**Background**

An integrator equips unmanned aircraft for coast and border patrol, each for one customer's site and sensors. It needs a fixed-wing surveillance drone with a pusher propeller that flies from a paved runway and carries radar, cameras and a satellite link.

**Goals**

- Stay up 15 hours on one filling.
- Carry 80 kg of mission equipment, with 1 kg to spare in the camera turret.
- Accept the customer's boxes, up to 225 x 175 x 240 mm with M4 feet 240 x 120 mm apart, and a radar scanner 370 mm across, without new structure.
- Let the cameras look all round and straight down.
- Supply 28 V and 3 kW on board.
- Keep full aileron at 70 m/s and allow flaps at 55 m/s.

**Constraints**

- Six aircraft a year.
- Hangar space: 12.5 m wide, 7 m long, 3 m high. The wings come off for storage; no removed piece exceeds 6.5 m.
- 600 kg without fuel.
- Limit loads of +3.8 g and -1.5 g, and a landing at 2.9 m/s of sink, following light-aeroplane practice.
- A 1,500 m runway; wheel brakes that stop the full aircraft from 30 m/s.
- Salt air, rain and parking in the open.
- Airframe cost, without engine, electronics and mission equipment: at most €180,000 each, with at most €60,000 of tooling for the type.
- The maker is a light-aircraft works. In house or through regular suppliers it has composite laminating, machining, casting, forging, welding, sheet-metal work, plastics moulding and forming, printing, extrusion, wiring and painting.

The designer's answer:

Stations x run aft from the nose tip, y to the right, and heights z from a datum 1,460 mm above the ground.

**1. Size everything for the full aircraft.** Three 90-litre fuel cells hold 195 kg. With them the aircraft weighs 885 kg, so 3.8 g asks 885 x 9.81 x 3.8 = 33 kN of lift. A landing at 2.9 m/s puts about 16.5 kN on each main wheel and 9.4 kN on the nose wheel.

**2. Keep the tail on the fuselage.** Twin booms would let the propeller sit further forward. They would have to stand outside its 1,264 mm circle, on the wings, and then the wings could not come off without the tail. Instead the upper longerons run on over the engine, propped by one brace on each side, and carry fin and tailplane on plate bridges.

The propeller is small for 75 kW and turns at 3,600 rpm. Its tips clear the ground by 1,508 - 632 = 876 mm, which allows about 20° of rotation about the main wheels. One of 1,700 mm would allow 16°. I take the clearance and pay in thrust: about 1.4 kN at rest.

**3. Cut metal, not moulds.** Carbon laminate would be lighter, but wings, tail and fuselage each need moulds, and six aircraft a year must carry them within the €60,000. Frames and ribs are therefore laser-cut aluminium plate, which needs no moulds. The price is mass.

**4. Brace the fuselage so that its skin can open.** The integrator needs large decks, doors and a radome, and a stressed skin would lose its strength at each of them. Four 25.4 mm square longerons of 7075, plate frames and cross-braced side panels carry the loads. Formed polycarbonate, 3.2 mm thick, only fairs them in; round the engine it is PPSU, for the heat. Between wing and main gear both bays are braced above and below as well, against the roll of a landing on one wheel.

**5. Build the wing spar from plates.** Using the full 12.5 m would raise the root moment by about 14%, so I stop at 11 m. The root then carries about 29.5 kN m, an estimate to be tested.

- A spar milled from one thick plate would turn most of it into chips. Mine is a bolted and bonded stack of 7075 plates that end one after another toward the tip.
- At the root it is 74.6 mm wide and 96 mm deep: 6 x 29.5e6 / (74.6 x 96²) = 257 MPa, or 270 MPa with the pin holes taken out. The worst leaf is estimated at 325 MPa.
- Two 25 mm steel pins a side, 210 mm apart, hold it between two 9.53 mm frames. The inner one takes 29.5 / 0.21 = 140 kN. The outer one takes that and the wing's lift, up to 157 kN; in double shear that is 160 MPa.
- Skins of 0.61 mm, a nose tube and a folded rear channel close each wing panel into a torsion box.

**6. Match each servo to its surface.** Horn and arm are equally long, so both turn alike.

| Axis | Asked | Given |
|---|---|---|
| Aileron, 20° at 70 m/s | 37 N m | 45 |
| Flap, 30° at 55 m/s | 111 N m | 120, with brake |
| Rudder, 25° at 70 m/s | 23 N m | two of 11.3 |
| Elevator, 25° at 70 m/s | 20 N m each | 11.3, peak 20 |
| Nose steering, tyre sliding | 480 N m | 350, peak 560 |

Rudder and elevator are scaled from the aileron by span, chord squared and angle. Each surface hangs on two 6 mm pins; the root one locates it and the tip one floats by 2 mm.

**7. Make both main legs one spring.** Retracting legs would take the belly space of radar and fuel. Two separate legs would each need a root fitting for the full moment. One 7075 bow, 88.9 x 63.5 mm with an 11.1 mm wall, passes the bending from wheel to wheel. It is clamped at y = ±110 and not drilled there: 16.5 x 1.28 = 21 kN m on about 44,000 mm³ gives some 480 MPa, close to yield. Light-aeroplane practice asks for 1.5 times that, 720 MPa, and 7075 breaks at about 570. The bow needs at least 1.5 x 21e6 / 570 = 55,000 mm³ and must be no stiffer, or the load rises: wider, then, and at most 63.5 x 44 / 55 = 51 mm deep. It will be heavier and stands behind the centre of mass, so the trim weight must grow too. Even solid it would be 6 x 55,000 / 51² = 127 mm wide, and the clamp bolts leave 90 mm. Beams, clamps and gear frames must therefore be laid out anew, between the modem's tray and the rear cell's cradle; only then are the bow's mass and the trim weight known.

**8. Balance the rear engine.** Thirteen steel plates of 4.3 kg, 55 kg in all, sit ahead of the batteries in the nose. Fuel stays in the fuselage, so the wings come off dry. The rear cell is drawn first, and against a blockage it has a second pick-up at its other end, with a hose and a valve of its own. On the ground, never in flight, the flight computers refuse to start the engine with it fuller than either cell ahead by more than the level probes' error.

**9. Let the payload change.** Equipment trays have holes on a 60 mm grid and rows of holes for captive nuts 240 mm apart, which take the customer's boxes. The turret's two axes have direct-drive motors of 1.4 N m; the pan is endless and the tilt runs from +10° to -110°. A belly fan cools the boxes, and the belly has drain holes.

**How the pieces are made**

- Frames, ribs, panels and spar plates: laser-cut; holes finished in jigs. The plates of the wing's main spar are cut oversize and edge-milled.
- Wing and tail skins: 6061 sheet stretched over form blocks.
- Rear wing spars, cell cradles and battery tray: folded 5052, which takes tight bends.
- Fuselage shells: formed over tools. The decks ahead of the firewall, the right nose door, radome, belly housing and cowls unscrew.
- Tail fairings, scoops, spinner and turret ball: printed PA12, too few for moulds.
- Fuel cells: one rotation-moulding tool serves all 18 a year.
- Axles, hubs, rims and wing pins: turned.
- Engine mount and nose fork: welded steel.
- Bought: engine, propeller, servos, bearings, tyres, calipers, shock strut, electronics and cameras.

**Cables and hoses**

- Looms run along both sides at z = -55, through grommets or open windows in the frames. Fuel hoses run apart from them at z = 118, the rear cell's second one at z = 96.
- Each wing's leads part at a plug in its root rib.
- Brake hoses run inside the hollow bow.

**Assembly**

1. Slide the frames over the longerons from the firewall forward, with the gear beams and steering housing between them.
2. Fit cradles, lower braces, radar scanner and low trays.
3. Fit firewall, side panels, bridges, batteries, trim weight, engine and tail.
4. Clamp on the main gear; fit bellies, nose gear, turret, upper trays and fuel cells.
5. Bond on the side shells.
6. Pin on the wings, then screw in the wing bay's inner panels and the upper braces.
7. Fit covers, scoops and propeller.

**Service**

- Batteries and trim weight are behind the nose door.
- The turret drops on four M5 screws.
- To remove a wing, decks, upper braces and inner panels come off first. That is slow, and the price of the closed bay.

**Check against the brief**

- Hangar: met; 11.0 of 12.5 m wide, 6.14 of 7 m long, 2.65 of 3 m high.
- Removed pieces: met; a wing is 5.5 m long, of 6.5 m allowed.
- 600 kg without fuel: missed; 885 - 195 = 690 kg. Metal and trim weight cause it. Shedding 90 kg takes at least laminated wings and tail, and a weight estimate must first show whether they are enough. Will the buyer pay for their moulds if they are, or accept 690 kg plus the heavier bow and its trim weight?
- 80 kg of equipment: met; radar 35, satellite terminal 21 and mission computer 14 kg are fitted, and the turret makes up the rest. The spare 1 kg in the turret: to be tested; the tilt motor is asked for an estimated 1.25 of its 1.4 N m.
- Customer's boxes and scanner: met; the radome is 437 mm wide inside, and the tallest boxes fit only on the three lower trays, with 297 mm of height.
- 15 hours: to be tested; 270 litres allow 18 l/h.
- Cameras: straight down is met, with 20° of tilt beyond it. All round is met in travel only: the nose leg stands in the view ahead, and the main legs and the propeller's lower tips in part of it behind. Only retracting gear would clear the legs; may the aircraft turn to look past legs and propeller instead?
- 28 V, 3 kW: met; the buses draw 95 of 107 A at peak.
- Aileron and flap speeds: to be tested; the estimated torques leave 8 N m and 9 N m to spare.
- +3.8 g and -1.5 g: to be tested. 2.9 m/s: missed; the bow is too weak, and the new one must pass a drop test.
- 1,500 m runway: to be tested; thrust at rest is only 16% of weight.
- Brakes from 30 m/s: to be tested; each disc takes 200 kJ.
- Salt, rain and parking in the open: to be tested, the polycarbonate in sunlight too.
- Cost: not costed. Plate without moulds, form blocks and printed fairings serve it, but airframe and tooling must still be added up against €180,000 and €60,000.

Other weak spots: the elevators hold full travel at rated torque only up to about 53 m/s, and the rudder is 0.4 N m short at 70 m/s; the tail needs stronger servos, or less travel at speed. The pitch margin is thin, an estimated 5% of chord without fuel, and fuel left in the rear cell alone would make the aircraft unstable. The new trim weight must be worked out for every state of the cells, a blocked rear one included.

The model below has neither the new bow and trim weight nor laminated wings and tail. I won't release it until bow and trim weight are changed, the open points above are settled and the buyer has answered.

design.py (build123d, millimetres) builds the pieces and their assembly, and ends with product, the parts list, where each made piece names the folder of its shop programs. Its other words: bodies: what moves as one, the first standing still; joins: how the copies of a body hold; joints: a tree, each at 0 in the pose drawn; loops: pins that close a linkage; rolls: how it runs on the floor; cables: drawn only; order: each copy with the way it comes from, and how far; show: about six seconds of the product at work; along: threaded on before the wire is fixed; carries: the load of its use; yearly: how many are made in a year; spec: the ratings, loads, sizes and flows of such a product; drives: what moves each axis; tools: tool points with their payload; balances: it walks, flies, swims or balances; tolerances: datums, sizes and fits that matter, by piece. Part 1 of 6:

FILE: design.py
import functools
import math
from bisect import bisect
from collections import namedtuple

from build123d import *


# The structure is sized for 885 kg, the mass with full tanks, at 3.8 g and for a landing at 2.9 m/s; the main gear's bow is still too weak for that landing.

# ---------------------------------------------------------------- general
DATUM = 1460  # the datum line above the ground
BOND = 0.12  # glue line under a skin
SEAM, BUTT = 0.3, 0.09  # what a skin is trimmed short of an open seam, and of a bonded one
FOOT_BOND = 0.195  # glue line under a rudder horn's foot
SLIP = 0.2  # play of a spar, tab or longeron in its slot
PRESS, SEAT_PRESS = 0.03, 0.07  # what a reamed hole is under its dowel, and a bored seat under a taper bearing's cup
CLEAR = {3: 3.4, 4: 4.5, 5: 5.5, 6: 6.6, 8: 9, 10: 11, 12: 13.5, 16: 17.5}  # clearance holes
THIN, MEDIUM, THICK, HEAVY = 3.04, 4.76, 6.35, 9.53  # plate gauges

# ---------------------------------------------------------------- fuselage
HULL = [  # station, half width, depth below and height above the datum, fullness below and above
    (0, 3, 3, 3, 2, 2), (40, 26, 27, 25, 2, 2), (95, 50, 51, 48, 2, 2), (190, 88, 90, 84, 2, 2), (290, 123, 125, 118, 2, 2),
    (420, 165, 165, 162, 2.1, 2.1), (585, 213, 214, 209, 2.2, 2.2), (720, 250, 251, 247, 2.2, 2.3), (880, 281, 279, 280, 2.3, 2.5),
    (1010, 296, 294, 294, 2.3, 2.6), (1270, 308, 307, 304, 2.4, 2.6), (1600, 310, 313, 306, 2.4, 2.6), (1800, 310, 312, 306, 2.4, 2.6),
    (2150, 310, 300, 305, 2.4, 2.6), (2450, 310, 279, 305, 2.4, 2.6), (2700, 310, 268, 305, 2.4, 2.6), (3360, 310, 263, 305, 2.4, 2.6),
    (3820, 310, 277, 306, 2.4, 2.6), (4280, 310, 293, 307, 2.4, 2.6), (4640, 310, 301, 307, 2.4, 2.6), (4760, 310, 316, 307, 2.4, 2.6),
    (4820, 310, 333, 307, 2.4, 2.7), (4860, 310, 383, 307, 2.5, 2.7), (4900, 310, 433, 307, 2.7, 2.7), (4950, 310, 457, 307, 2.9, 2.8),
    (5020, 310, 475, 307, 3.1, 2.8), (5230, 310, 484, 307, 3.1, 2.9), (5600, 310, 474, 306, 3.1, 2.9), (5740, 310, 470, 304, 3.1, 2.9)]
HUMP = [  # the dorsal fairing: station, rise, half width at its foot
    (2230, 0, 150), (2280, 6, 170), (2380, 30, 200), (2480, 56, 214), (2620, 68, 218), (3000, 66, 218), (3360, 55, 218),
    (3490, 36, 212), (3625, 10, 185), (3740, 0, 150)]
HUMP_FLANK = 85  # width of its sloping sides
SKIN = 3.2
DECK_SEAM, BELLY_SEAM, TAIL_SEAM = 240, -150, 200  # heights of the lengthwise seams
NOSE_SEAM, DOOR_SEAM, CELL_SEAM, SIDE_SEAM, GEAR_SEAM, COWL_SEAM, CAP_SEAM = 290, 1012, 1605, 2830, 3548, 4760, 5696  # cross seams
RADOME_SEAMS, HOUSING_SEAM = (2670, 3260), 4280
NOSE_SLEEVE = 30
PROBE_D, PROBE_Z, PROBE_TIP, PROBE_END, PROBE_SPIGOTS = 6.35, 26, -142, 130, (150, 165)
RADOME_X, RADOME_FLOOR, RADOME_SIZE, RADOME_EDGE = 2964, -324, (262, 222), 36  # half length and half width
HOUSING_X, HOUSING_FLOOR, HOUSING_HALF, HOUSING_EDGE, HOUSING_SLOPES = (3600, 4147), -299, 210, 12, (0.06, 0.52)  # of its sides and its rear
BULGE_TOP = -180  # radome and housing rise into the hull to this height
CAP_SKIRT, CAP_DEPTH, CAP_INSET = 5, 60, 150  # the tail cap's straight part, and its rounding along and across
CAP_DRAFT, CAP_FLARE = 0.08, 0.16  # so that it leaves its tool and still goes over its ring
INLET_X, INLET_SIZE = 4862, (58, 390)  # chin inlet, in plan
OUTLET_Z, OUTLET_SIZE, SHAFT_HOLE = -200, (260, 190), 150  # cooling outlet ahead of the propeller
SCOOP = [(4500, 374, -118), (4620, 379, -126), (4760, 379, -124), (4957, 374, -118), (4997, 314, -118)]  # station, outer face, underside
SCOOP_TOP, SCOOP_BEVEL, SCOOP_RAKE, SCOOP_WALL = 63, 15, 28, 3.5
SCOOP_PORT_X, SCOOP_PORT_Z, SCOOP_PORT = 4885, -30, (150, 130)  # under each scoop
COVER_SCREW, COVER_TAP = 16, 20  # M4, flush, and the depth of its hole
FAN_X, FAN_D, FAN_Z, AIR_OUTLET_X, AIR_OUTLET_Y, AIR_OUTLET = 1530, 140, (-311, -273), 4600, 75, (200, 50)
DRAIN, DRAINS = 8, {"Front belly": (975, 1310, 1650, 2220), "Rear belly": (4720,), "Radome": (RADOME_X,), "Belly housing": (3420, 3500, 3900)}

# ---------------------------------------------------------------- frames and fittings, all
FRAME, FRAME_BAND = 7.94, 40
LONGERON, LONGERON_WALL, LONGERON_Y, LONGERON_Z = 25.4, 3.175, 220, (-135, 165)
LOW_SHELF, HIGH_SHELF = (z + LONGERON / 2 for z in LONGERON_Z)  # the longerons' top faces
BATTERY_FRAME_X, NOSE_FRAMES_X, CELL_FRAMES_X = 620, (1000, 1340), (1625, 2195, 4262)
FIREWALL_X, FIREWALL_SHEET, COWL_FRAME_X = 4750, 0.61, 4790
TAIL_RING, TAIL_RING_X = HEAVY, 5684.7  # it takes the cowls' screws, 11 from their edge; the cap ring is bonded behind it
TAIL_RING_BOLTS = [(y, 250) for y in (-130, -45, 45, 130)]
# Each bay has a cross-braced panel on both sides, bonded and screwed to the longerons; its ends stop the frames. Ahead of the wing
# it takes 6.3 kN at 3.8 g, 250 MPa in a diagonal. Frames that pull on the longerons are bolted to cleats.
TRUSS, TRUSS_DIAGONAL, CORNER_SCREWS = 2.28, 24, {1: (14,), 2: (28, 44), 3: (12, 28, 44)}  # from the frame's face
# Between the main gear and the wing the frame is a closed box, for the roll of a landing on one wheel: both bays are cross-braced
# above and below as well, and so is the front gear frame. The upper braces unscrew and lift out between the side shells.
PLAN_BRACE, PLAN_DIAGONAL, PLAN_PAD, PLAN_EAR, PLAN_HALF, FRAME_DIAGONAL = 7.94, 28, (56, 22), 24, 224, 28
PLAN_SCREWS, PLAN_SCREW_Y = (8, 20, 36), 215  # from the frame's face; they pass between the side panels' screws
CLEAT_LENGTH, CLEAT_TAP, NOSE_CLEAT_Y, NOSE_CLEAT_Z = 54, 22, 160, (-100, 100)
LOOM_Y, LOOM_Z, LOOM_PORT = 220, -55, 64
HOSE_Y, HOSE_Z, HOSE_GROMMET = 220, 118, 36  # fuel and its vents run apart from the cables
BRACE, BRACE_WIDTH, BRACE_X, BRACE_SLEEVE, BRACE_BOLT = 12.7, 28, (4830, 5320), 12.7, 8.3  # from the lower to the upper longeron, under the tail
BAFFLE_SHEET, BAFFLE_Z, BAFFLE_LIP, BAFFLE_RADIUS = 1.21, -205, 25, 2
CELL_X, CELL_SIZE, CELL_EDGE, CELL_WALL = (1910, 2478, 3940), (548, 396, 460), 45, 4  # three cells of 90 litres
CELL_FILLER_X, CELL_FILLER_D, NECK_BARB, DOME_VENT_D = -130, 50, (55, 13), 20  # the dome behind the strap has a vent of its own
LEVEL_PROBE, LEVEL_PROBE_X, LEVEL_SOCKET = 6, 15, (45, 10)  # beside the pick-up; its socket's reach and size
FEED_BARB, VENT_BARB, FEED_HOSE, VENT_HOSE = 8, 5, 12, 8
CRADLE_SHEET, CRADLE_FLOOR, CRADLE_HALF, CRADLE_LENGTH, SHEET_RADIUS, MAT = 3.42, -205, 203, 550, 4, 5
STRAP_WIDTH, STRAP_GROOVE, MAT_SQUEEZE = 32, 50, 0.8
CELL_Z = CRADLE_FLOOR + MAT - MAT_SQUEEZE
TRAY_SIZE, TRAY_GRID, TRAY_SCREWS, TRAY_NUTS = (264, 464), 60, 220, 240
CLINCH = {4: (5.4, 7.9, 2), 5: (6.4, 8.7, 2), 6: (8.7, 11, 4)}  # self-clinching nuts: shank, body and height
LOW_TRAYS_X, HIGH_TRAYS_X = (1482, 3272, 4460), (1170, 1482)
BATTERY_SIZE, BATTERY_FEET, BATTERY_Y = (290, 135, 175), (320, 90), 72
BATTERY_FLOOR, BATTERY_TRAY_HALF, BATTERY_LIP, BATTERY_BOLTS = -125, 145, 40, [(-110, -150), (110, -150)]
BALLAST_D, BALLAST_PLATES, BALLAST_BOLT, BALLAST_CIRCLE, BALLAST_WEB = 270, 13, 150, 200, 110  # 55 kg of trim weight against the rear engine
PUMP_SIZE, PUMP_FEET = (260, 170, 70), (296, 120)
RADAR_BOLTS = [(y, -215) for y in (-100, -60, 60, 100)]
BOARD_SIZE, BOARD_HOLES, BOARD_HOLE, BOARD_THICK, STANDOFF = (140, 140), (120, 120), 4.3, 2, 20
STOP_SWITCH = (4460, 8)  # station and angle on the right side
FUEL_COUPLING, FUEL_VENT = (4600, -45), (4665, -45)  # behind and below the scoop's mouth, and outboard of the chin inlet

# ---------------------------------------------------------------- flying surfaces
# A panel's own frame: x aft from its hinge line, y outward. Pairs hold at the root and at the tip.
Panel = namedtuple("Panel", "span lead trail thick camber edge")  # edge: where the fixed skin ends
Spar = namedtuple("Spar", "x z thick span half")
Surface = namedtuple("Surface", "panel hinges nose rise tube servo servo_ribs ribs forks")  # forks: the ribs that steady its tube between the hinges
Servo = namedtuple("Servo", "length height thick nose arm shaft lever pin screw", defaults=(12, THICK, 6, 4))  # lever: the arm's thickness
WING_SKIN, SURFACE_SKIN, TUBE_WALL = 0.61, 0.46, 1.2
RIB, SURFACE_RIB, HINGE_GAP = MEDIUM, THICK, 4.1
HINGE_SHOULDER, HINGE_FLOAT, THRUST_WASHER = 10, 2, 3.8  # the root hinge locates a surface; the tip hinge floats
WING_HINGE_X, WING_Z, DIHEDRAL = 3140, 30, 2.1
INNER_WING = Panel((311, 2600), (-649, -540), (316, 197), (108, 82), 10, -18)
OUTER_WING = Panel((2600, 5500), (-540, -425), (197, 85), (82, 50), 10, -13)
TAIL_HINGE_X, TAIL_Z = 5530, 257
TAILPLANE = Panel((268, 1800), (-579, -72), (128, 128), (70, 36), 0, -14)
FIN_HINGE_X, FIN_Z, FIN_LEAN = 5398, 308, 6.3
FIN = Panel((-70, 845), (-563, -300), (229, 156), (80, 48), 0, -16)
FIN_CAP_RISE, TAIL_LIGHT_D = 32, 14
FAIRING_SEAM, FAIRING_ROOT, FAIRING_WALL, FAIRING_EDGE, FAIRING_GAP = -240, 90, 2.5, 3.5, 1.2  # the gap keeps loads off a fairing

SERVO = Servo(104, 69, 23, 12, 45)  # 11.3 N m; elevators and rudder
BIG_SERVO = Servo(140, 80, 40, 20, 70)  # 45 N m; an aileron asks 37 N m at 20 degrees and 70 m/s
FLAP_SERVO = Servo(150, 90, 50, 20, 70)  # 120 N m and a brake; a flap asks 111 N m at 30 degrees and 55 m/s
STEERING_SERVO = Servo(145, 140, 100, 45, 98, 30, 12.7, 10, 8)  # 350 N m, 560 at peak; the tyre slides at 480 N m
HATCH_SHEET, HATCH_LAP, HATCH_END = 0.61, 8, -42  # the cover under each servo
ARM_STANDOFF, LINK = 3, 75  # the arm above the case; the pushrod between its eyes
ROD_END, ROD_END_BALL = 30, 9  # M6 rod end: reach and width


def end_ribs(panel):
    return panel.span[0] + RIB / 2, panel.span[1] - RIB / 2


WING_RIBS = [end_ribs(INNER_WING)[0], 850, 1420, 1980, 2540, 2660, 3300, 4030, 4760, end_ribs(OUTER_WING)[1]]
TAIL_RIBS = [end_ribs(TAILPLANE)[0], 680, 1230, end_ribs(TAILPLANE)[1]]
FIN_RIBS = [30, 116, 509, end_ribs(FIN)[1]]
FLAP = Surface(INNER_WING, (WING_RIBS[0], WING_RIBS[4]), (34, 22.5), 7.5, 38.1, FLAP_SERVO, WING_RIBS[1:2], [1700], WING_RIBS[2:3])
AILERON = Surface(OUTER_WING, (WING_RIBS[5], WING_RIBS[9]), (21.5, 9.5), 7.5, 12.7, BIG_SERVO, WING_RIBS[6:7], [4400], WING_RIBS[6:9])
ELEVATOR = Surface(TAILPLANE, (TAIL_RIBS[0], TAIL_RIBS[3]), (13.5, 13.5), 0, 15.875, SERVO, TAIL_RIBS[:1], [1070], TAIL_RIBS[1:3])
RUDDER = Surface(FIN, (FIN_RIBS[0], FIN_RIBS[3]), (22, 15), 0, 19.05, SERVO, FIN_RIBS[1:3], [], [])
HORN_FOOT = (26, 46)
SLEEVE_WALL, SLEEVE_LENGTH, FORK_REACH = 1.1, 12, 5
KEEPER, KEEPER_X, KEEPER_REACH = (2.5, 22), 8.9, 12.5  # the pin that shuts each of an aileron's forks

# The main spar is a bolted and bonded stack of upright plates: a web, with leaves on both sides. The outer web and its two leaves stand
# as a tongue in the fork of the inner ones. At 3.8 g the root carries 29.5 kN m, and no leaf more than 325 MPa
MAIN_SPAR = Spar(-310, 8, MEDIUM, (8, WING_RIBS[9] - RIB / 2), None)  # its edges follow the skins, one cap's thickness under them
SPAR_CAP, SPAR_CAP_LENGTHS = (12.7, MEDIUM), {"Inner": 525, "Outer": 625}  # between the ribs they bond the spar to both skins
LEAF, TONGUE_START, FORK_END, TONGUE_END, ROOT_SOLID = 12.7, 2515, 2985, 4700, 400
LEAVES = {  # span, thickness, and how far its inner face stands from the web
    "Root leaf": ((MAIN_SPAR.span[0], TONGUE_START - SLIP), LEAF, 0), "Tip leaf": ((TONGUE_START, TONGUE_END), LEAF, 0),
    "Fork leaf": ((MAIN_SPAR.span[0], FORK_END), LEAF, LEAF), "Cover leaf": ((MAIN_SPAR.span[0], FORK_END), HEAVY, 2 * LEAF)}
LEAF_WINDOW, TIP_WINDOW, LEAF_PITCH, LEAF_POST = 0.62, 0.55, 220, 20  # a window's share of the depth
SPAR_BOLTS_Y, SPAR_BOLT_HOLE, SPAR_BOLT_LAND = (1100, 1700, 2130, 2440, 2600, 2930), 10.2, 30
WING_PINS_Y, WING_PIN_D, WING_BUSH_D, WING_BOX_GAP = (45, 255), 25, 34, 77
# Each panel is a closed torsion box: its skins are bonded to a tube in the nose and to a channel or web behind the ribs
REAR_LUG = Spar(-50, 8, MEDIUM, (205, WING_RIBS[1] - RIB / 2 - 0.1), (30, 22))
REAR_SPLICE = Spar(REAR_LUG.x, REAR_LUG.z, MEDIUM, (2440, 2760), (20, 20))
CHANNEL_SHEET, CHANNEL_END, FLANGE_RELIEF, CLOSING_WEB, EDGE_TUBE = 1.21, -33, (4, 30), 2.28, (7.938, 0.9)
BOX_ENDS = {INNER_WING: REAR_LUG.x + MEDIUM / 2, OUTER_WING: REAR_LUG.x + MEDIUM / 2, TAILPLANE: -26, FIN: -36}
REAR_PIN_Y = 240
SPAR_FRAMES_X = [WING_HINGE_X + MAIN_SPAR.x + k * (WING_BOX_GAP + HEAVY) / 2 for k in (-1, 1)]
REAR_FRAME_X = WING_HINGE_X + REAR_LUG.x + (MEDIUM + FRAME) / 2
WING_DUCT_X, TAIL_DUCT_X, FIN_DUCT_X, DUCT_D, GROMMET_LIP, ROOT_PLUG = -225, -240, -215, 20, 1.5, 34

FIN_SPARS = [Spar(-270, 0, THICK, (0, FIN_RIBS[3] - RIB / 2), (31, 7)), Spar(-44, 0, THICK, (0, FIN_RIBS[3] - RIB / 2), (19, 11))]
FIN_BEND_Z, FIN_BEND_R, FIN_LUG_END, FIN_BOLTS_Z = 316, 30, 196, (212, 268)
LEAN_SIN, LEAN_COS = math.sin(math.radians(FIN_LEAN)), math.cos(math.radians(FIN_LEAN))
BRIDGE_FACES = [FIN_HINGE_X + (s.x + FIN_BEND_R + THICK / 2 + (FIN_BEND_Z - FIN_Z) * LEAN_SIN) / LEAN_COS - FIN_BEND_R for s in FIN_SPARS]
RING_BRIDGE_X, BRIDGE_ARCH = TAIL_RING_X - (TAIL_RING + FRAME) / 2, 188
TAIL_SPARS = [
    Spar(BRIDGE_FACES[0] - HEAVY / 2 - TAIL_HINGE_X, 0, HEAVY, (42, TAIL_RIBS[1] + RIB / 2), (26, 11)),
    Spar(BRIDGE_FACES[1] - HEAVY / 2 - TAIL_HINGE_X, 0, HEAVY, (42, TAIL_RIBS[2] + RIB / 2), (22, 15)),
    Spar(-32, 0, MEDIUM, (TAILPLANE.span[0], TAIL_RIBS[3] - RIB / 2), (10, 9))]
TAIL_BOLTS_Y, BRIDGE_PORT = (62, 160), (110, 212)

# ---------------------------------------------------------------- landing gear
MAIN_X, HALF_TRACK, MAIN_TYRE = 3548, 1390, (364, 110)
MAIN_AXLE_Z = MAIN_TYRE[0] / 2 - DATUM
# Both legs are one spring bow, clamped under two beams: the bending passes from wheel to wheel, and no bolt goes through it there.
# The limit landing puts 16.5 kN on each wheel and 475 MPa into the bow
LEG_WIDTH, LEG_DEPTH, LEG_WALL, LEG_EDGE = 88.9, 63.5, 11.112, 13
LEG_Z, LEG_FLAT, LEG_BENDS, LEG_FOOT = -190, 270, ((28, 450), (62, 520)), 48  # bends: angle and radius
LEG_FACE = 96  # from the wheel's middle to the leg
BEAM, BEAM_LENGTH, BEAM_Y, BEAM_BOLTS_Z = (31.75, 63.5), 192, 110, (-17, 17)  # they run fore and aft, between the gear frames
CLAMP, CLAMP_LENGTH, CLAMP_BOLTS_X = 25.4, 140, (-53, 53)  # M16, close on both sides of the bow
BEAM_Z = LEG_Z + (LEG_DEPTH + BEAM[1]) / 2
GEAR_FRAMES_X = [MAIN_X + k * (BEAM_LENGTH + FRAME) / 2 for k in (-1, 1)]
RIM_FLANGE, RIM_SEAT, RIM_HALF, RIM_LIP, RIM_WEB, RIM_DISH = 211, 177.8, 52, 7, 6, 160  # a 7 inch rim
CAP_SHEET, CAP_CIRCLE, TIE_CIRCLE, AXLE_CIRCLE, DISC_CIRCLE = 1.9, 169, 104, 60, 78
HUB_Z, HUB_PILOT, HUB_SEAT = (-72, 22), 76, 20
VALVE_D, VALVE_TURN = 12, 157.5  # the way for an inner tube's valve
DISC_D, DISC_THICK, DISC_VENTS, CALIPER_BOLTS = 200, THICK, (116, 12, 18), [(-20, 100), (20, 100)]  # vents: circle, count, size
Taper = namedtuple("Taper", "bore outside width cup cone")
WHEEL_BEARING, STEERING_BEARING = Taper(30, 62, 17.25, 14, 16), Taper(45, 85, 20.75, 16, 19)  # 30206 and 30209

NOSE_LEG_AT, NOSE_RAKE = (1134, 0, -302), 19  # places on the leg are counted up its axis from here
NOSE_TUBE, NOSE_TUBE_WALL, NOSE_TUBE_SPAN = 57.15, 4.76, (-770, 60)
FOOT_END, FORK_PIVOT, FORK_PIN, FORK_PIN_LENGTH = -833, -815, 16, 90
STRUT_TOP, STRUT_EYE, STRUT_BODY, STRUT_D, STRUT_ROD = (43, -408), 16, 167, 34, 29
STRUT_LUG = [(27.4, -350), (66, -364), (78, -430), (27.4, -490)]
NOSE_X, NOSE_TYRE = 1035, (320, 90)
NOSE_AXLE_Z = NOSE_TYRE[0] / 2 - DATUM
NOSE_FLANGE, NOSE_SEAT, NOSE_HALF, NOSE_LIP, NOSE_TIE_CIRCLE = 157, 127, 42, 6, 108  # a 5 inch rim
FORK_GAP, FORK_ARMS, FORK_ARM_WIDTH = 104, ((130, 216), (90, 203)), 48  # arms: angle from aft, and length
CROWN, STEM, STRUT_FOOT, STRUT_FOOT_LUG, FORK_TRAVEL = (44.45, 25.4), 15.88, 228, 12.7, 28
BLOCK, BLOCKS_AT, BLOCK_BOLTS_X = (104, 110, 31.75), (75, 322), (-40, 40)  # the bearing blocks' outer faces
KEEL_BOTTOM, KEEL_TABS, KEEL_TAB = -262, (-222, -85), 44
WEB_TABS, WEB_TAB, KEEL_HOLE = (-55, 55), 40, 72  # two webs between the blocks close the housing against side loads
SHIM = 1.5  # it is peeled until the steering bearings have no play
TILLER_AT = BLOCKS_AT[1] + STEERING_BEARING.width - STEERING_BEARING.cup + SHIM
TILLER, STEERING_LINK, LINK_PIN, LINK_SHOULDER = STEERING_SERVO.arm, 98, 12, 10  # tiller and arm turn alike
STEERING_SERVO_AT = (-STEERING_LINK, 0)
SHELF_TOP, SHELF_X, SHELF_TAB = TILLER_AT - ARM_STANDOFF - STEERING_SERVO.height, (-198, -52), 120

# ---------------------------------------------------------------- turret; heights from the ball's centre
TURRET_X, TURRET_Z, BALL_R, BALL_WALL, BALL_FLAT, BALL_SEAM = 1922, -502, 123, 4, 86, -55
WINDOWS = [(-28, 64), (38, 46)]  # thermal and daylight: place across, and diameter
WINDOW_SEAT, BENCH_X, BENCH_SCREWS = -92, 44, [(y, z) for y in (-56, 56) for z in (-52, 52)]
YOKE_WIDTH, YOKE_TOP, YOKE_BOTTOM, YOKE_ROUND, YOKE_Y = 160, 125.5, -64, 60, (88, 128)
YOKE_SCREWS = [(k * x, z) for k in (-1, 1) for x, z in ((62, 112), (62, 78), (62, 44), (62, 10), (48, -28), (18, -50))]
YOKE_BOLTS_X, PAN_DISC_D, TRUNNION_CIRCLE = (-40, 40), 306, 44
BASE_FLOOR, BASE_R, BASE_CONE, BASE_HOLE, BASE_SHEET, BASE_FLANGE = 136, (152, 188), 72, 280, 1.9, 199
RING_BEARING, TORQUE_MOTOR = (60, 78, 10), (85, 63, 51, 13)  # bore, outside, width; outside, air gap, bore, stack
SEAT_BEARING, SEAT_STATOR, SEAT_ENCODER = 2, 20, 44  # along a drive's bore, from its lip
PAN_HOUSING_D, PAN_HOUSING_LENGTH, PAN_CIRCLE = 114, 88, 100
TURRET_TOP = CRADLE_FLOOR - CRADLE_SHEET - TURRET_Z
BASE_PORT = TURRET_TOP - 20
TURRET_PLATE_D, TURRET_SCREWS, KEY_HOLE = 276, (256, 4, 45), 12  # the turret is screwed on from below, through its pan disc
PAN_SEAL = (284, 300)

# ---------------------------------------------------------------- engine and propeller
THRUST_Z, FLANGE_X, PROP_X, PROP_R, BLADES, PROP_PARKED = 48, 5797, 5886, 632, 3, -6
PROP_CIRCLE, PROP_HUB_D, PROP_HUB_END = 101.6, 120, 5905  # Rotax flange, six M8
BLADE = [(50, 38, 38, 45), (90, 52, 30, 42), (150, 72, 20, 40), (260, 88, 14, 33), (400, 84, 10, 25), (520, 66, 7, 20), (600, 44, 4, 18),
         (PROP_R, 22, 3, 17)]  # radius, chord, thickness, pitch angle
SPINNER = [(5797, 92), (5840, 89), (5886, 80), (5930, 65), (5965, 46), (5988, 26)]  # station, radius
SPINNER_TIP, SPINNER_WALL = 6000, 3
ENGINE_LENGTH, CRANK_DROP, BUFFER, BUFFER_AT = 600, 73, (75, 50), 120
REBOUND, BUFFER_SLEEVE, BUFFER_PILOT, SNUBBER, BUFFER_SQUEEZE = (60, 20), 20, 28, 4, 1
MOUNT_Z, MOUNT_BOLT, MOUNT_FOOT, MOUNT_STRUT, STRUT_ENDS = -15, 156, 72, (19.05, 1.5), ((118, 152), (18, 145))
FIREWALL_FACE = FIREWALL_X + FRAME / 2 + FIREWALL_SHEET
MOUNT_FRONT = FIREWALL_FACE + HEAVY
MOUNT_RING_X = FLANGE_X - ENGINE_LENGTH - BUFFER[1] - HEAVY / 2
RADIATOR, COOLER_DROP = (400, 185, 50), 32  # its core, and how far that hangs under its bolts
BAFFLE_SCREWS = (380, 140)  # M5, through the baffle into the radiator's side frames
COOLER_BOLTS_Z, RADIATOR_BOLTS_Y, OIL_COOLER_BOLTS_Y = -195, (-135, 135), (-60, 60)
OIL_TANK_BOLTS = [(y, MOUNT_Z + z) for y in (-82, 82) for z in (-30, 30)]

# ---------------------------------------------------------------- what stands on the skin
ANTENNAS = {  # station; root chord, and the tip's front and rear corners (aft, out)
    "Altimeter antenna": (520, 62, (22, 60), (68, 60)), "Radio antenna": (794, 166, (3, 172), (145, 146)),
    "Link antenna": (1376, 124, (11, 107), (106, 112)), "Transponder antenna": (4412, 101, (8, 100), (87, 111))}
BEACONS, BEACON_D = ((4187, 90), (4218, -90)), 42  # station and angle round the hull
COVER_SCREWS = {  # cover: the frames that it is screwed to, and the angles round the hull
    "Nose deck": (NOSE_FRAMES_X, (59, 90, 121)),
    "Centre deck": ((*CELL_FRAMES_X[:2], SPAR_FRAMES_X[0]), (59, 90, 121)),
    "Dorsal fairing": ((SPAR_FRAMES_X[1], REAR_FRAME_X, GEAR_FRAMES_X[0]), (54, 90, 126)),
    "Rear deck": ((GEAR_FRAMES_X[1], CELL_FRAMES_X[2], FIREWALL_X), (54, 90, 126)),
    "Nose door": ((BATTERY_FRAME_X, NOSE_FRAMES_X[0]), (45, 8, -18)),
    "Radome": ((SPAR_FRAMES_X[0], REAR_FRAME_X), (-41, -139)),
    "Belly housing": ((*GEAR_FRAMES_X, CELL_FRAMES_X[2]), (-37, -143)),
    "Right cowl": ((COWL_FRAME_X, TAIL_RING_X), (22, 5, -12)),
    "Left cowl": ((COWL_FRAME_X, TAIL_RING_X), (158, 175, -168)),
    "Chin cowl": ((COWL_FRAME_X, TAIL_RING_X), (-35, -62, -118, -145))}
BRIDGE_SCREWS = {"Right cowl": 31, "Left cowl": 149}  # their upper edges are screwed to two bridges as well
DOOR_SCREWS = [(NOSE_SEAM + NOSE_SLEEVE / 2, angle) for angle in (-50, 0, 50)]  # into the nose cap


# ================================================================ helpers
UP, DOWN = (Align.CENTER, Align.CENTER, Align.MIN), (Align.CENTER, Align.CENTER, Align.MAX)
X, Y, Z = Vector(1, 0, 0), Vector(0, 1, 0), Vector(0, 0, 1)
FAR = 1000
WING_FRAME = Pos(WING_HINGE_X, 0, WING_Z) * Rot(DIHEDRAL, 0, 0)
TAIL_FRAME = Pos(TAIL_HINGE_X, 0, TAIL_Z)
FIN_FRAME = Pos(FIN_HINGE_X, 0, FIN_Z) * Rot(0, FIN_LEAN, 0) * Rot(90, 0, 0)
LEG_FRAME = Pos(NOSE_LEG_AT) * Rot(0, NOSE_RAKE, 0)


def at(origin, z_dir=Z, x_dir=None):
    return Plane(Vector(origin), x_dir=x_dir, z_dir=z_dir).location


def across(x, y=0, z=0):
    """For a plate that is drawn in y and z."""
    return at((x, y, z), X, Y)


def under(x, y, z):
    return at((x, y, z), -Z, X)


def trimmed(span, by=SEAM):
    return min(span) + by, max(span) - by


def within(frame, *point):
    return (frame * Pos(*point)).position


def polar(radius, degrees):
    return radius * math.cos(math.radians(degrees)), radius * math.sin(math.radians(degrees))


def on_circle(diameter, count, first=0):
    return [polar(diameter / 2, first + 360 * k / count) for k in range(count)]


def corners(length, width):
    return [(i * length / 2, j * width / 2) for i in (-1, 1) for j in (-1, 1)]


def blend(pair, span, place):
    return pair[0] + (pair[1] - pair[0]) * (place - span[0]) / (span[1] - span[0])


def smooth(rows, x):
    """The values at x on curves that pass through the rows and never overshoot them."""
    k = min(max(bisect([r[0] for r in rows], x) - 1, 0), len(rows) - 2)
    h = rows[k + 1][0] - rows[k][0]
    t = (x - rows[k][0]) / h

    def slope(i, c):
        rates = [(rows[j + 1][c] - rows[j][c]) / (rows[j + 1][0] - rows[j][0]) for j in (max(i - 1, 0), min(i, len(rows) - 2))]
        return 2 * rates[0] * rates[1] / sum(rates) if rates[0] * rates[1] > 0 else 0

    return [(1 + 2 * t) * (1 - t) ** 2 * rows[k][c] + t * (1 - t) ** 2 * h * slope(k, c) + t * t * (3 - 2 * t) * rows[k + 1][c]
            + t * t * (t - 1) * h * slope(k + 1, c) for c in range(1, len(rows[0]))]


def block(x=(-FAR, FAR), y=(-FAR, FAR), z=(-FAR, FAR)):
    return Solid.make_box(abs(x[1] - x[0]), abs(y[1] - y[0]), abs(z[1] - z[0]), Plane((min(x), min(y), min(z))))


def bar(start, end, d):
    way = Vector(end) - Vector(start)
    return Solid.make_cylinder(d / 2, way.length, Plane(Vector(start), z_dir=way))


def hole(place, d, depth, above=0):
    return bar((0, 0, above), (0, 0, -depth), d).moved(place)


def tapped_holes(taps):
    """taps: (place, thread, depth) of blind holes."""
    return [hole(place, size, depth) for place, size, depth in taps]


def countersunk_hole(place, size, depth):
    rim, bore = 1.12 * size, CLEAR[size] / 2
    throat, mouth = (bore, bore - rim), (rim + 2, 2)
    section = Wire([*Wire.make_polygon([mouth, (0, 2), (0, -depth), (bore, -depth), throat], close=False).edges(), Edge.make_bezier(throat, mouth)])
    return Solid.revolve(Plane.XZ * Face(section), 360, Axis.Z).moved(place)


def outline(*points):
    """A face through the points, whichever way round they run."""
    turning = sum(a[0] * b[1] - a[1] * b[0] for a, b in zip(points, points[1:] + points[:1]))
    return Face(Wire.make_polygon(points if turning > 0 else points[::-1]))


def stepped(start, outside, inside=(), lead_in=0.5):
    """Half section of a turned piece along z. outside, inside: (diameter, z where it ends); every outer corner gets a lead-in."""
    def run(steps):
        return [p for (d, end), begin in zip(steps, [start] + [s[1] for s in steps]) for p in (Vector(d / 2, begin), Vector(d / 2, end))]

    points, broken = run(outside) + run(inside or [(0, outside[-1][1])])[::-1], []
    for a, b, c in zip(points[-1:] + points[:-1], points, points[1:] + points[:1]):
        if b.X > 0 and (b - a).cross(c - b).Z > 0 and min((b - a).length, (c - b).length) > 2.2 * lead_in > 0:
            broken += [b + (a - b).normalized() * lead_in, b + (c - b).normalized() * lead_in]
        else:
            broken.append(b)
    return Plane.XZ * outline(*[(p.X, p.Y) for p in broken])


def ring(bore, outside, start, end, lead_in=0):
    with BuildPart() as part:
        revolve(stepped(start, [(outside, end)], [(bore, end)], lead_in), Axis.Z)
    return part.part


def tube(d, wall, length):
    return ring(d - 2 * wall, d, 0, length)


def folded(points, thickness, radius):
    """Section of bent sheet whose middle runs through the points."""
    with BuildSketch() as section:
        with BuildLine():
            middle = FilletPolyline(*points, radius=radius + thickness / 2)
        sides = [[e for e in Wire(middle.edges()).offset_2d(thickness / 2, side=side, closed=False).edges()] for side in (Side.LEFT, Side.RIGHT)]
        ends = [sorted((Wire(s) @ 0, Wire(s) @ 1), key=lambda p: (p - Vector(points[0])).length) for s in sides]
        add(Face(Wire(sides[0] + sides[1] + [Edge.make_line(a, b) for a, b in zip(*ends)])))
    return section.sketch


def other_hand(part):
    with BuildPart() as mirrored:
        add(part.mirror(Plane.XZ))
    return mirrored.part


# ================================================================ standard parts
def screw_body(head, size, length, key, socket):
    with BuildPart() as screw:
        revolve(Plane.XZ * outline((0, -length), (size / 2 - 0.1 * size, -length), (size / 2, 0.1 * size - length), *head, (0, head[-1][1])), Axis.Z)
        with BuildSketch(Plane.XY.offset(head[-1][1])):
            RegularPolygon(key / 2, 6, major_radius=False)
        extrude(amount=-socket, mode=Mode.SUBTRACT)
    return screw.part


def cap_screw(size, length):  # ISO 4762
    d, key = {3: (5.5, 2.5), 4: (7, 3), 5: (8.5, 4), 6: (10, 5), 8: (13, 6), 10: (16, 8), 12: (18, 10), 16: (24, 14)}[size]
    return screw_body([(size / 2, 0), (d / 2, 0), (d / 2, 0.9 * size), (0.45 * d, size)], size, length, key, 0.55 * size)


def button_screw(size, length):  # ISO 7380
    d, key = {3: (5.7, 2), 4: (7.6, 2.5), 5: (9.5, 3), 6: (10.5, 4), 10: (17.5, 6)}[size]
    return screw_body([(size / 2, 0), (d / 2, 0), (d / 2, 0.08 * size), (0.45 * d, 0.22 * size), (0.62 * key, 0.55 * size)], size, length, key, 0.3 * size)


def flush_screw(size, length):  # ISO 10642
    return screw_body([(size / 2, -0.62 * size), (1.12 * size, 0)], size, length, {4: 2.5, 5: 3, 6: 4}[size], 0.4 * size)


def tapping_screw(size, length):
    with BuildPart() as screw:
        revolve(Plane.XZ * outline((0, -length), (0.1 * size, -length), (size / 2, 0.8 * size - length), (size / 2, 0), (0.94 * size, 0),
                                   (0.94 * size, 0.48 * size), (0.64 * size, 0.83 * size), (0, 0.83 * size)), Axis.Z)
    return screw.part


def nut(size, height, collar=0):
    flats = {6: 10, 8: 13, 10: 16, 12: 18, 20: 30}[size]
    with BuildPart() as part:
        with BuildSketch():
            RegularPolygon(flats / 2, 6, major_radius=False)
        extrude(amount=height)
        Cylinder(0.47 * flats, height + collar, align=UP)
        Cylinder(size / 2, height + collar, align=UP, mode=Mode.SUBTRACT)
    return part.part


def lock_nut(size):  # ISO 7040
    return nut(size, {6: 5.2, 8: 6.8, 10: 8.4, 12: 10.8, 20: 18}[size], 0.3 * size)


def thin_nut(size):  # ISO 4035
    return nut(size, max(size / 2, 3.2))


def dowel_pin(d, length):  # ISO 2338
    with BuildPart() as pin:
        revolve(stepped(0, [(d, length)], lead_in=0.1 * d), Axis.Z)
    return pin.part


def clinch_nut(size):
    shank, body, height = CLINCH[size]
    with BuildPart() as part:
        revolve(stepped(-0.9, [(shank, 0), (body, height)], [(size, height)], 0), Axis.Z)
    return part.part


def grommet(d, plate):
    end = plate / 2 + GROMMET_LIP
    with BuildPart() as part:
        revolve(stepped(-end, [(d + 5, -plate / 2), (d, plate / 2), (d + 5, end)], [(d - 3, end)], 0), Axis.Z)
    return part.part


def taper_cup(bearing):
    """The outer ring; its back lies on z = 0."""
    with BuildPart() as cup:
        Cylinder(bearing.outside / 2, bearing.cup, align=UP)
        chamfer(cup.edges().filter_by(GeomType.CIRCLE), 0.6)
        Cone(0.41 * bearing.outside, 0.46 * bearing.outside, bearing.cup, align=UP, mode=Mode.SUBTRACT)
    return cup.part


def taper_cone(bearing):
    """The inner ring with its rollers; its back lies on z = width."""
    track = [(blend((0.41 * bearing.outside, 0.46 * bearing.outside), (0, bearing.cup), z) - 0.04, z) for z in (2, bearing.cup - 0.5)]
    front, rib = bearing.width - bearing.cone, 0.35 * bearing.outside
    with BuildPart() as cone:
        revolve(Plane.XZ * outline((bearing.bore / 2, front), (rib, front), *track, (rib, bearing.cup + 1), (rib, bearing.width),
                                   (bearing.bore / 2 + 0.6, bearing.width), (bearing.bore / 2, bearing.width - 0.6)), Axis.Z)
    return cone.part


# ================================================================ the fuselage's skin
@functools.cache
def hull_row(x):
    return smooth(HULL, x), smooth(HUMP, x) if HUMP[0][0] < x < HUMP[-1][0] else (0, 1)


def hull_point(x, angle, hump):
    """A point of the outer skin; the angle runs from the right side (0) over the top (90)."""
    (half, depth, height, full_below, full_above), (rise, foot) = hull_row(x)
    across, up = polar(1, angle)
    full, tall = (full_above, height) if up > 0 else (full_below, depth)
    reach = (abs(across) ** full + abs(up) ** full) ** (-1 / full)
    flank = min(max((foot - abs(half * reach * across)) / HUMP_FLANK, 0), 1) if hump and up > 0 else 0
    return x, half * reach * across, tall * reach * up + rise * flank ** 2 * (3 - 2 * flank)


def hull_normal(x, angle, hump):
    a = [q - p for p, q in zip(hull_point(x, angle - 0.05, hump), hull_point(x, angle + 0.05, hump))]
    b = [q - p for p, q in zip(hull_point(x - 0.5, angle, hump), hull_point(x + 0.5, angle, hump))]
    normal = [a[(k + 1) % 3] * b[(k + 2) % 3] - a[(k + 2) % 3] * b[(k + 1) % 3] for k in range(3)]
    return [v / math.hypot(*normal) for v in normal]


def under_skin(x, angle, inset, hump):
    """The point at station x that lies the inset under the skin."""
    source = x
    for _ in range(3 if inset else 0):
        source = round(x + inset * hull_normal(source, angle, hump)[0], 2)
    _, y, z = (p - inset * n for p, n in zip(hull_point(source, angle, hump), hull_normal(source, angle, hump)))
    return Vector(x, y, z)


def arches(point, upper=24):
    """A closed section of two arches through point(angle)."""
    edges = []
    for way, count in ((1, upper), (-1, 24)):
        points = [point(way * 180 * k / count) for k in range(count + 1)]
        rise = points[1].Z - points[0].Z
        edges.append(Edge.make_spline(points, [Z * rise, Z * -rise], parameters=list(range(count + 1)), scale=False))
    return Wire(edges)


def hull_section(x, inset, hump=False):
    return arches(lambda angle: under_skin(x, angle, inset, hump), 72 if hump else 24)


@functools.cache
def hull(start, end, inset, hump=False):
    """The solid inside the skin, a little beyond both stations; the hump is a loft of its own."""
    start, end = max(start - 20, 0), end + 20
    pitch = 14 if start > COWL_SEAM - 30 or end < 2 * NOSE_SEAM else 45
    stations, lofts = [start, *(x for x in (HUMP[0][0], HUMP[-1][0]) if hump and start < x < end), end], []
    for front, rear in zip(stations, stations[1:]):
        count = max(round((rear - front) / pitch), 4)
        lofts.append(Solid.make_loft([hull_section(round(front + (rear - front) * k / count, 2), inset, hump) for k in range(count + 1)]))
    return lofts[0].fuse(*lofts[1:]) if lofts[1:] else lofts[0]


def skin_seat(x, angle, square=False):
    """A place on the outer skin, with z outward; square: in the plane of a frame."""
    normal = Vector(hull_normal(x, angle, True))
    normal = Vector(0, normal.Y, normal.Z).normalized() if square else normal
    return at(hull_point(x, angle, True), normal, X - normal * normal.X)


def cover_seats(cover):
    stations, angles = COVER_SCREWS.get(cover, ((), ()))
    places = [(x, angle) for x in stations for angle in angles] + [(x + FRAME / 2, BRIDGE_SCREWS[cover]) for x in BRIDGE_FACES if cover in BRIDGE_SCREWS]
    return [skin_seat(x, angle, True) * Pos(0, 0, -0.1) for x, angle in places]


def drain_seats(name):
    floors = {RADOME_X: RADOME_FLOOR, DRAINS["Belly housing"][-1]: HOUSING_FLOOR}
    return [under(x, 0, floors[x]) if x in floors else skin_seat(x, -90) for x in DRAINS.get(name, ())]


ANTENNA_SEATS = [(name, skin_seat(sizes[0], -90)) for name, sizes in ANTENNAS.items()]
SEAL, SEAL_SQUEEZE, STUD_WASHER = 2.5, 0.3, 2  # under each stud's nut
STUDS = {  # what is held to each shell by an M10 stud and nut
    "Front belly": ANTENNA_SEATS[:3], "Rear deck": [("Beacon", skin_seat(*BEACONS[0]))],
    "Belly housing": [("Beacon", skin_seat(*BEACONS[1]))],
    "Right centre side": [("Stop switch", skin_seat(*STOP_SWITCH))],
    "Rear belly": [*ANTENNA_SEATS[3:], ("Fuel coupling", skin_seat(*FUEL_COUPLING)), ("Fuel vent", skin_seat(*FUEL_VENT))]}


Window = namedtuple("Window", "plane centre size radius span")  # a rounded rectangle in the plane, between two heights above it


def opening(window):
    with BuildPart() as room:
        with BuildSketch(window.plane.offset(window.span[0])):
            with Locations(window.centre):
                RectangleRounded(*window.size, window.radius) if 2 * window.radius < min(window.size) else Circle(window.radius)
        extrude(amount=window.span[1] - window.span[0])
    return room.part


def radome_drum(inset):
    with BuildPart() as drum:
        for z, flare in ((RADOME_FLOOR + inset, 0), (BULGE_TOP, 12)):
            with BuildSketch(Plane((RADOME_X, 0, z))):
                Ellipse(*(r + flare - inset for r in RADOME_SIZE))
        loft()
        fillet(drum.edges().group_by(Axis.Z)[0], RADOME_EDGE - inset)
    return drum.part


def housing_tub(inset):
    with BuildPart() as tub:
        for z in (HOUSING_FLOOR + inset, BULGE_TOP):
            flare, rake = (slope * (z - HOUSING_FLOOR) for slope in HOUSING_SLOPES)
            front, rear = HOUSING_X[0] - flare + inset, HOUSING_X[1] + rake - inset * math.hypot(1, HOUSING_SLOPES[1])
            with BuildSketch(Plane(((front + rear) / 2, 0, z))):
                RectangleRounded(rear - front, 2 * (HOUSING_HALF + flare - inset), 2 * HOUSING_EDGE - inset)
        loft(ruled=True)
        fillet(tub.edges().group_by(Axis.Z)[0], HOUSING_EDGE - inset)
    return tub.part


Shell = namedtuple("Shell", "stations heights side bulge", defaults=(0, None))
DECK, SIDE, BELLY = (DECK_SEAM, FAR), (BELLY_SEAM, DECK_SEAM), (-FAR, BELLY_SEAM)
SHELLS = {
    "Nose door": Shell((NOSE_SEAM, DOOR_SEAM), SIDE, 1),  # it uncovers the batteries and the trim weight
    "Right front side": Shell((DOOR_SEAM, SIDE_SEAM), SIDE, 1), "Left front side": Shell((NOSE_SEAM, SIDE_SEAM), SIDE, -1),
    "Right centre side": Shell((SIDE_SEAM, COWL_SEAM), SIDE, 1), "Left centre side": Shell((SIDE_SEAM, COWL_SEAM), SIDE, -1),
    "Right cowl": Shell((COWL_SEAM, CAP_SEAM), (BELLY_SEAM, TAIL_SEAM), 1), "Left cowl": Shell((COWL_SEAM, CAP_SEAM), (BELLY_SEAM, TAIL_SEAM), -1),
    "Nose deck": Shell((BATTERY_FRAME_X, CELL_SEAM), DECK), "Centre deck": Shell((CELL_SEAM, SIDE_SEAM), DECK),
    "Dorsal fairing": Shell((SIDE_SEAM, GEAR_SEAM), DECK),
    "Rear deck": Shell((GEAR_SEAM, COWL_SEAM), DECK), "Tail deck": Shell((COWL_SEAM, CAP_SEAM), (TAIL_SEAM, FAR)),
    "Front belly": Shell((NOSE_SEAM, RADOME_SEAMS[0]), BELLY), "Radome": Shell(RADOME_SEAMS, BELLY, 0, radome_drum),
    "Belly housing": Shell((RADOME_SEAMS[1], HOUSING_SEAM), BELLY, 0, housing_tub), "Rear belly": Shell((HOUSING_SEAM, COWL_SEAM), BELLY),
    "Chin cowl": Shell((COWL_SEAM, CAP_SEAM), BELLY)}


def shell_body(name, inset):
    shell = SHELLS[name]
    body = hull(*shell.stations, inset, shell.heights == DECK and shell.stations[1] > HUMP[0][0])
    return body.fuse(shell.bulge(inset)) if shell.bulge else body


def shell_windows(name):
    """The routed openings of a fuselage shell."""
    side = SHELLS[name].side
    flank, outward = Plane((0, 0, 0), X, Y * -1), sorted((-side * 200, -side * 400))
    wing = lambda x, z: within(WING_FRAME, x, INNER_WING.span[0] - 5, z)
    if name.endswith("side"):
        spar, duct, lug = wing(MAIN_SPAR.x, MAIN_SPAR.z), wing(WING_DUCT_X, FLAP.rise), wing(REAR_LUG.x, REAR_LUG.z)
        pin = wing(0, FLAP.rise)
        return [Window(flank, (p.X, p.Z), size, radius, outward) for p, size, radius in (
            (spar, (WING_BOX_GAP + 4, 2 * spar_half(MAIN_SPAR, 0) + 6), 6), (duct, (30, 30), 15),
            (lug, (14, 2 * REAR_LUG.half[0] + 8), 5), (pin, (18, 18), 9))[:1 if "front" in name else None]]
    if side and name.endswith("cowl"):
        return [Window(flank, (SCOOP_PORT_X, SCOOP_PORT_Z), SCOOP_PORT, 15, outward)]
    if name == "Tail deck":
        lugs = [((TAIL_HINGE_X + s.x, k * y), (HEAVY + 5, reach)) for s, y, reach in zip(TAIL_SPARS, (206, 214), (100, 80)) for k in (-1, 1)]
        lugs += [((x - THICK / 2, 0), (THICK + 6, 2 * s.half[0] + 8)) for x, s in zip(BRIDGE_FACES, FIN_SPARS)]
        ducts = [(TAIL_HINGE_X + TAIL_DUCT_X, k * 226) for k in (-1, 1)] + [(FIN_HINGE_X + FIN_DUCT_X, 0)]
        return [Window(Plane.XY, *lug, 5, (TAIL_SEAM, 400)) for lug in lugs] + [Window(Plane.XY, p, (26, 26), 13, (TAIL_SEAM, 400)) for p in ducts]
    below = (-600, BELLY_SEAM + 10)
    return {
        "Front belly": lambda: [Window(Plane.XY, (TURRET_X, 0), (0, 0), BASE_R[1] + 2, below),
                                Window(Plane.XY, (NOSE_LEG_AT[0] + 2, 0), (NOSE_TUBE + 11, NOSE_TUBE + 6), NOSE_TUBE / 2, below),
                                Window(Plane.XY, (FAN_X, 0), (0, 0), (FAN_D + SLIP) / 2, below)],
        "Rear belly": lambda: [Window(Plane.XY, (AIR_OUTLET_X, k * AIR_OUTLET_Y), AIR_OUTLET, 20, below) for k in (-1, 1)],
        "Belly housing": lambda: [Window(Plane.XY, (MAIN_X, k * 250), (LEG_WIDTH + 4, 140), 10, below) for k in (-1, 1)],
        "Chin cowl": lambda: [Window(Plane.XY, (INLET_X, 0), INLET_SIZE, 27, below)]}.get(name, list)()


def shell_holes(name):
    """The holes that are drilled in a fuselage shell: (place, diameter, countersink)."""
    return ([(seat, CLEAR[4], 2.24 * 4) for seat in cover_seats(name)] + [(seat, CLEAR[10], 0) for _, seat in STUDS.get(name, [])]
            + [(seat, DRAIN, 0) for seat in drain_seats(name)] + [(skin_seat(*place), 4, 0) for place in DOOR_SCREWS if name == "Nose door"])

def fuselage_shell(name):
    shell = SHELLS[name]
    with BuildPart() as skin:
        add(shell_body(name, 0))
        add(block(*map(trimmed, (shell.stations, (0, shell.side * FAR) if shell.side else (-FAR, FAR), shell.heights))), mode=Mode.INTERSECT)
        add(shell_body(name, SKIN), mode=Mode.SUBTRACT)
        drilled = [countersunk_hole(seat, 4, 3 * SKIN) if sunk else hole(seat, d, 3 * SKIN, SKIN) for seat, d, sunk in shell_holes(name)]
        if openings := [opening(w) for w in shell_windows(name)] + drilled:
            add(openings, mode=Mode.SUBTRACT)
    return skin.part


def make_nose_door():
    return fuselage_shell("Nose door")


def make_right_front_side():
    return fuselage_shell("Right front side")


def make_left_front_side():
    return fuselage_shell("Left front side")


def make_right_centre_side():
    return fuselage_shell("Right centre side")


def make_left_centre_side():
    return fuselage_shell("Left centre side")


def make_right_cowl():
    return fuselage_shell("Right cowl")


def make_left_cowl():
    return fuselage_shell("Left cowl")


def make_nose_deck():
    return fuselage_shell("Nose deck")


def make_centre_deck():
    return fuselage_shell("Centre deck")


def make_dorsal_fairing():
    return fuselage_shell("Dorsal fairing")


def make_rear_deck():
    return fuselage_shell("Rear deck")


def make_tail_deck():
    return fuselage_shell("Tail deck")


def make_front_belly():
    return fuselage_shell("Front belly")


def make_radome():
    return fuselage_shell("Radome")


def make_belly_housing():
    return fuselage_shell("Belly housing")


def make_rear_belly():
    return fuselage_shell("Rear belly")


def make_chin_cowl():
    return fuselage_shell("Chin cowl")


@functools.cache
def tail_cap_body(inset):
    """The cowl's last section, rounded off toward the propeller."""
    start = CAP_SEAM + CAP_SKIRT
    sections = [hull_section(x, inset + (x - CAP_SEAM) * CAP_DRAFT - CAP_FLARE) for x in range(CAP_SEAM - 2 * CAP_SKIRT, start, CAP_SKIRT)]
    for turn in range(0, 86, 5):
        across, along = polar(1, turn)
        normal = Vector(along / CAP_DEPTH, across / CAP_INSET).normalized()
        aft = CAP_DEPTH * along - inset * normal.X
        drawn_in = CAP_INSET * (1 - across) + inset * normal.Y + (aft + CAP_SKIRT) * CAP_DRAFT - CAP_FLARE
        sections.append(arches(lambda angle: under_skin(start, angle, drawn_in, False) + X * aft))
    return Solid.make_loft(sections)


def tail_cap_windows():
    return [Window(Plane.YZ, (0, THRUST_Z), (0, 0), SHAFT_HOLE / 2, (CAP_SEAM, FLANGE_X)),
            Window(Plane.YZ, (0, OUTLET_Z), OUTLET_SIZE, 50, (CAP_SEAM, FLANGE_X))]


def make_tail_cap():
    with BuildPart() as cap:
        add(tail_cap_body(0))
        add(block((CAP_SEAM + SEAM, FLANGE_X)), mode=Mode.INTERSECT)
        add(tail_cap_body(SKIN), mode=Mode.SUBTRACT)
        add([opening(w) for w in tail_cap_windows()], mode=Mode.SUBTRACT)
    return cap.part


def make_nose_cap():
    end = NOSE_SEAM + NOSE_SLEEVE
    with BuildPart() as cap:
        add(hull(0, end, 0) & block((-1, NOSE_SEAM)))
        add(hull(NOSE_SEAM, end, SKIN + BOND) & block((NOSE_SEAM, end)))  # sleeve under the side panels
        add(hull(PROBE_END + 10, end + 10, 2 * SKIN) & block((PROBE_END, end + 10)), mode=Mode.SUBTRACT)
        add(bar((0, 0, PROBE_Z), (PROBE_END + 1, 0, PROBE_Z), PROBE_D + SLIP), mode=Mode.SUBTRACT)
        add([hole(skin_seat(*place), 2.8, 4 * SKIN) for place in DOOR_SCREWS], mode=Mode.SUBTRACT)
    return cap.part


def make_air_data_probe():
    """Its mouth lies on z = 0; the static holes are round its stem, and a spigot for each hose stands in the nose."""
    stem = PROBE_END - PROBE_TIP
    with BuildPart() as probe:
        revolve(stepped(0, [(PROBE_D, stem + 5)], [(3.35, 20), (0, stem + 5)], 0), Axis.Z)
        add([bar((k * 1.6, 0, stem), (k * 1.6, 0, x - PROBE_TIP), 2.6) for k, x in zip((-1, 1), PROBE_SPIGOTS)])
        add([hole(at((*polar(PROBE_D / 2, a), 50), polar(1, a)), 1, 1.5, 1) for a in range(45, 360, 90)], mode=Mode.SUBTRACT)
    return probe.part


def make_bay_fan():
    with BuildPart() as fan:
        revolve(stepped(FAN_Z[0], [(FAN_D, FAN_Z[1])], [(FAN_D - 8, FAN_Z[1])]), Axis.Z)
        add(bar((0, 0, FAN_Z[0] + 3), (0, 0, FAN_Z[1] - 3), 50))
        with Locations((0, 0, FAN_Z[0] + 3)):
            with PolarLocations(0, 6, angular_range=180):
                Box(FAN_D - 5, 2, 20, align=UP)
    return fan.part


def make_navigation_antenna():
    with BuildPart() as patch:
        revolve(stepped(0, [(50, 15)], lead_in=3), Axis.Z)
    return patch.part


def scoop_body(inset):
    sections = []
    for k, (x, face, floor) in enumerate(SCOOP):
        top, x = SCOOP_TOP - inset, x - (inset if k else 2 * inset)
        sections.append(Wire.make_polygon([(x, 240, floor + inset), (x, face - inset - 5, floor + inset), (x, face - inset, floor + inset + 5),
                                           (x, face - inset, top - SCOOP_BEVEL * (face - 296) / 80), (x, 296, top), (x, 240, top)]))
    return Solid.make_loft(sections, ruled=True)


def scoop(start, end):
    mouth = Plane((SCOOP[0][0] + 5, 300, 0), z_dir=(SCOOP[0][1] - 300, -SCOOP_RAKE, 0))
    with BuildPart() as duct:
        add(scoop_body(0))
        add(scoop_body(SCOOP_WALL), mode=Mode.SUBTRACT)
        split(bisect_by=mouth)
        add(block((start, end)), mode=Mode.INTERSECT)
        add(hull(*SHELLS["Right centre side" if end <= COWL_SEAM else "Right cowl"].stations, -BOND), mode=Mode.SUBTRACT)
    return duct.part


@functools.cache
def make_right_scoop_inlet():
    return scoop(SCOOP[0][0], COWL_SEAM - FAIRING_GAP)


@functools.cache
def make_right_scoop_duct():
    return scoop(COWL_SEAM, SCOOP[-1][0] + 1)


def make_left_scoop_inlet():
    return other_hand(make_right_scoop_inlet())


def make_left_scoop_duct():
    return other_hand(make_right_scoop_duct())


def blade_antenna(name):
    """It stands on z = 0, with its M10 stud below."""
    _, chord, front, rear = ANTENNAS[name]
    tip = Vector(rear[0] - front[0], 0, rear[1] - front[1])
    middle = Vector(front[0], 0, front[1]) + tip / 2
    with BuildPart() as blade:
        with BuildSketch():
            Ellipse(chord / 2, 9)
        with BuildSketch(Plane(middle, tip, tip.cross(Y))):
            Ellipse(tip.length / 2, 3.5)
        loft()
        Cylinder(5, 16, align=DOWN)
        if name == "Radio antenna":  # top-loading rod
            add(bar(middle - tip * 0.48, middle + tip.normalized() * 155, 8))
    return blade.part


def make_sealing_washer():
    return ring(10.2, 24, 0, SEAL)


def make_stud_washer():  # ISO 7089, M10
    return ring(10.5, 20, 0, STUD_WASHER)


def make_beacon():
    with BuildPart() as lamp:
        with Locations((0, 0, 6)):
            Sphere(BEACON_D / 2, arc_size1=0, align=UP)
        Cylinder(BEACON_D / 2, 6, align=UP)
        Cylinder(5, 16, align=DOWN)
    return lamp.part


def make_stop_switch():
    with BuildPart() as switch:
        Cylinder(11, 3, align=UP)
        Box(16, 4, 14, align=UP)
        Cylinder(5, 26, align=DOWN)
    return switch.part


def skin_fitting(flange, barb):
    with BuildPart() as fitting:
        revolve(stepped(-32, [(barb, -18), (10, 0), (flange, 3)], [(barb - 2, 3)], 0.3), Axis.Z)
    return fitting.part


def make_fuel_coupling():
    return skin_fitting(32, FEED_BARB)


def make_fuel_vent():
    return skin_fitting(22, VENT_BARB)


# ================================================================ frames
def inner_section(x, thickness, inset):
    """The room inside the skin over a frame's thickness, in the frame's own plane."""
    hump = HUMP[0][0] < x < HUMP[-1][0]

    def point(angle):
        faces = [under_skin(x + k * thickness / 2, angle, inset, hump and inset < FRAME_BAND) for k in (-1, 1)]
        tight = min(faces, key=lambda p: math.hypot(p.Y, p.Z))
        return Vector(0, tight.Y, tight.Z)

    face = Plane.YZ.to_local_coords(Face(arches(point, 72 if hump and inset < FRAME_BAND else 24)))
    return face if face.normal_at().Z > 0 else -face


LONGERONS = [(k * LONGERON_Y, z) for z in LONGERON_Z for k in (-1, 1)]


def frame_seats(x, thickness):
    """Where the covers' screws enter a frame's edge."""
    seats = [seat for cover in COVER_SCREWS for seat in cover_seats(cover) if abs(seat.position.X - x) < thickness / 2]
    return [across(x).inverse() * seat * Pos(0, 0, -SKIN) * Rot(0, 0, 90) for seat in seats]


def frame(x, thickness=FRAME, longerons=LONGERONS, webs=(), holes=(), slots=(), band=FRAME_BAND, crossed=False):
    """A ring across the fuselage. webs: (y0, y1, z0, z1) that stay in its opening; holes: (y, z, d); slots: (y, z, width, height)."""
    with BuildSketch() as middle:
        add(inner_section(x, thickness, SKIN + band))
        for y0, y1, z0, z1 in webs:
            add(outline((y0, z0), (y1, z0), (y1, z1), (y0, z1)), mode=Mode.SUBTRACT)
        for y, z in longerons:
            add(Pos(y, z) * Face(Wire.make_circle(30)), mode=Mode.SUBTRACT)
        for end in LONGERONS[2:] * crossed:
            SlotCenterPoint((0, sum(LONGERON_Z) / 2), end, FRAME_DIAGONAL, mode=Mode.SUBTRACT)
    with BuildPart() as plate:
        with BuildSketch():
            add(inner_section(x, thickness, SKIN + BOND))
            add([f for f in middle.faces() if f.area > 1500], mode=Mode.SUBTRACT)
            for y, z, width, height in [(*p, LONGERON, LONGERON) for p in longerons] + list(slots):
                with Locations((y, z)):
                    Rectangle(width + SLIP, height + SLIP, mode=Mode.SUBTRACT)
            for y, z, d in holes:
                with Locations((y, z)):
                    Circle(d / 2, mode=Mode.SUBTRACT)
        extrude(amount=thickness / 2, both=True)
        for seat in frame_seats(x, thickness):
            add(hole(seat, 4, COVER_TAP, SKIN), mode=Mode.SUBTRACT)  # tapped M4
    return plate.part


def both_sides(items):
    return [(k * y, *rest) for y, *rest in items for k in (-1, 1)]


KEEL_SLOTS = both_sides([((BLOCK[1] + THICK) / 2, z, THICK, KEEL_TAB) for z in KEEL_TABS])
KEEL_WEB = (-80, 80, -400, KEEL_TABS[1] + KEEL_TAB)
BATTERY_WEB = (-400, 400, BATTERY_FLOOR - BATTERY_LIP - 6, BATTERY_FLOOR)
BALLAST_BOLTS = on_circle(BALLAST_CIRCLE, 4, 45)
LOOM_PORTS, HOSE_PORTS = both_sides([(LOOM_Y, LOOM_Z, LOOM_PORT)]), both_sides([(HOSE_Y, HOSE_Z, HOSE_GROMMET)])
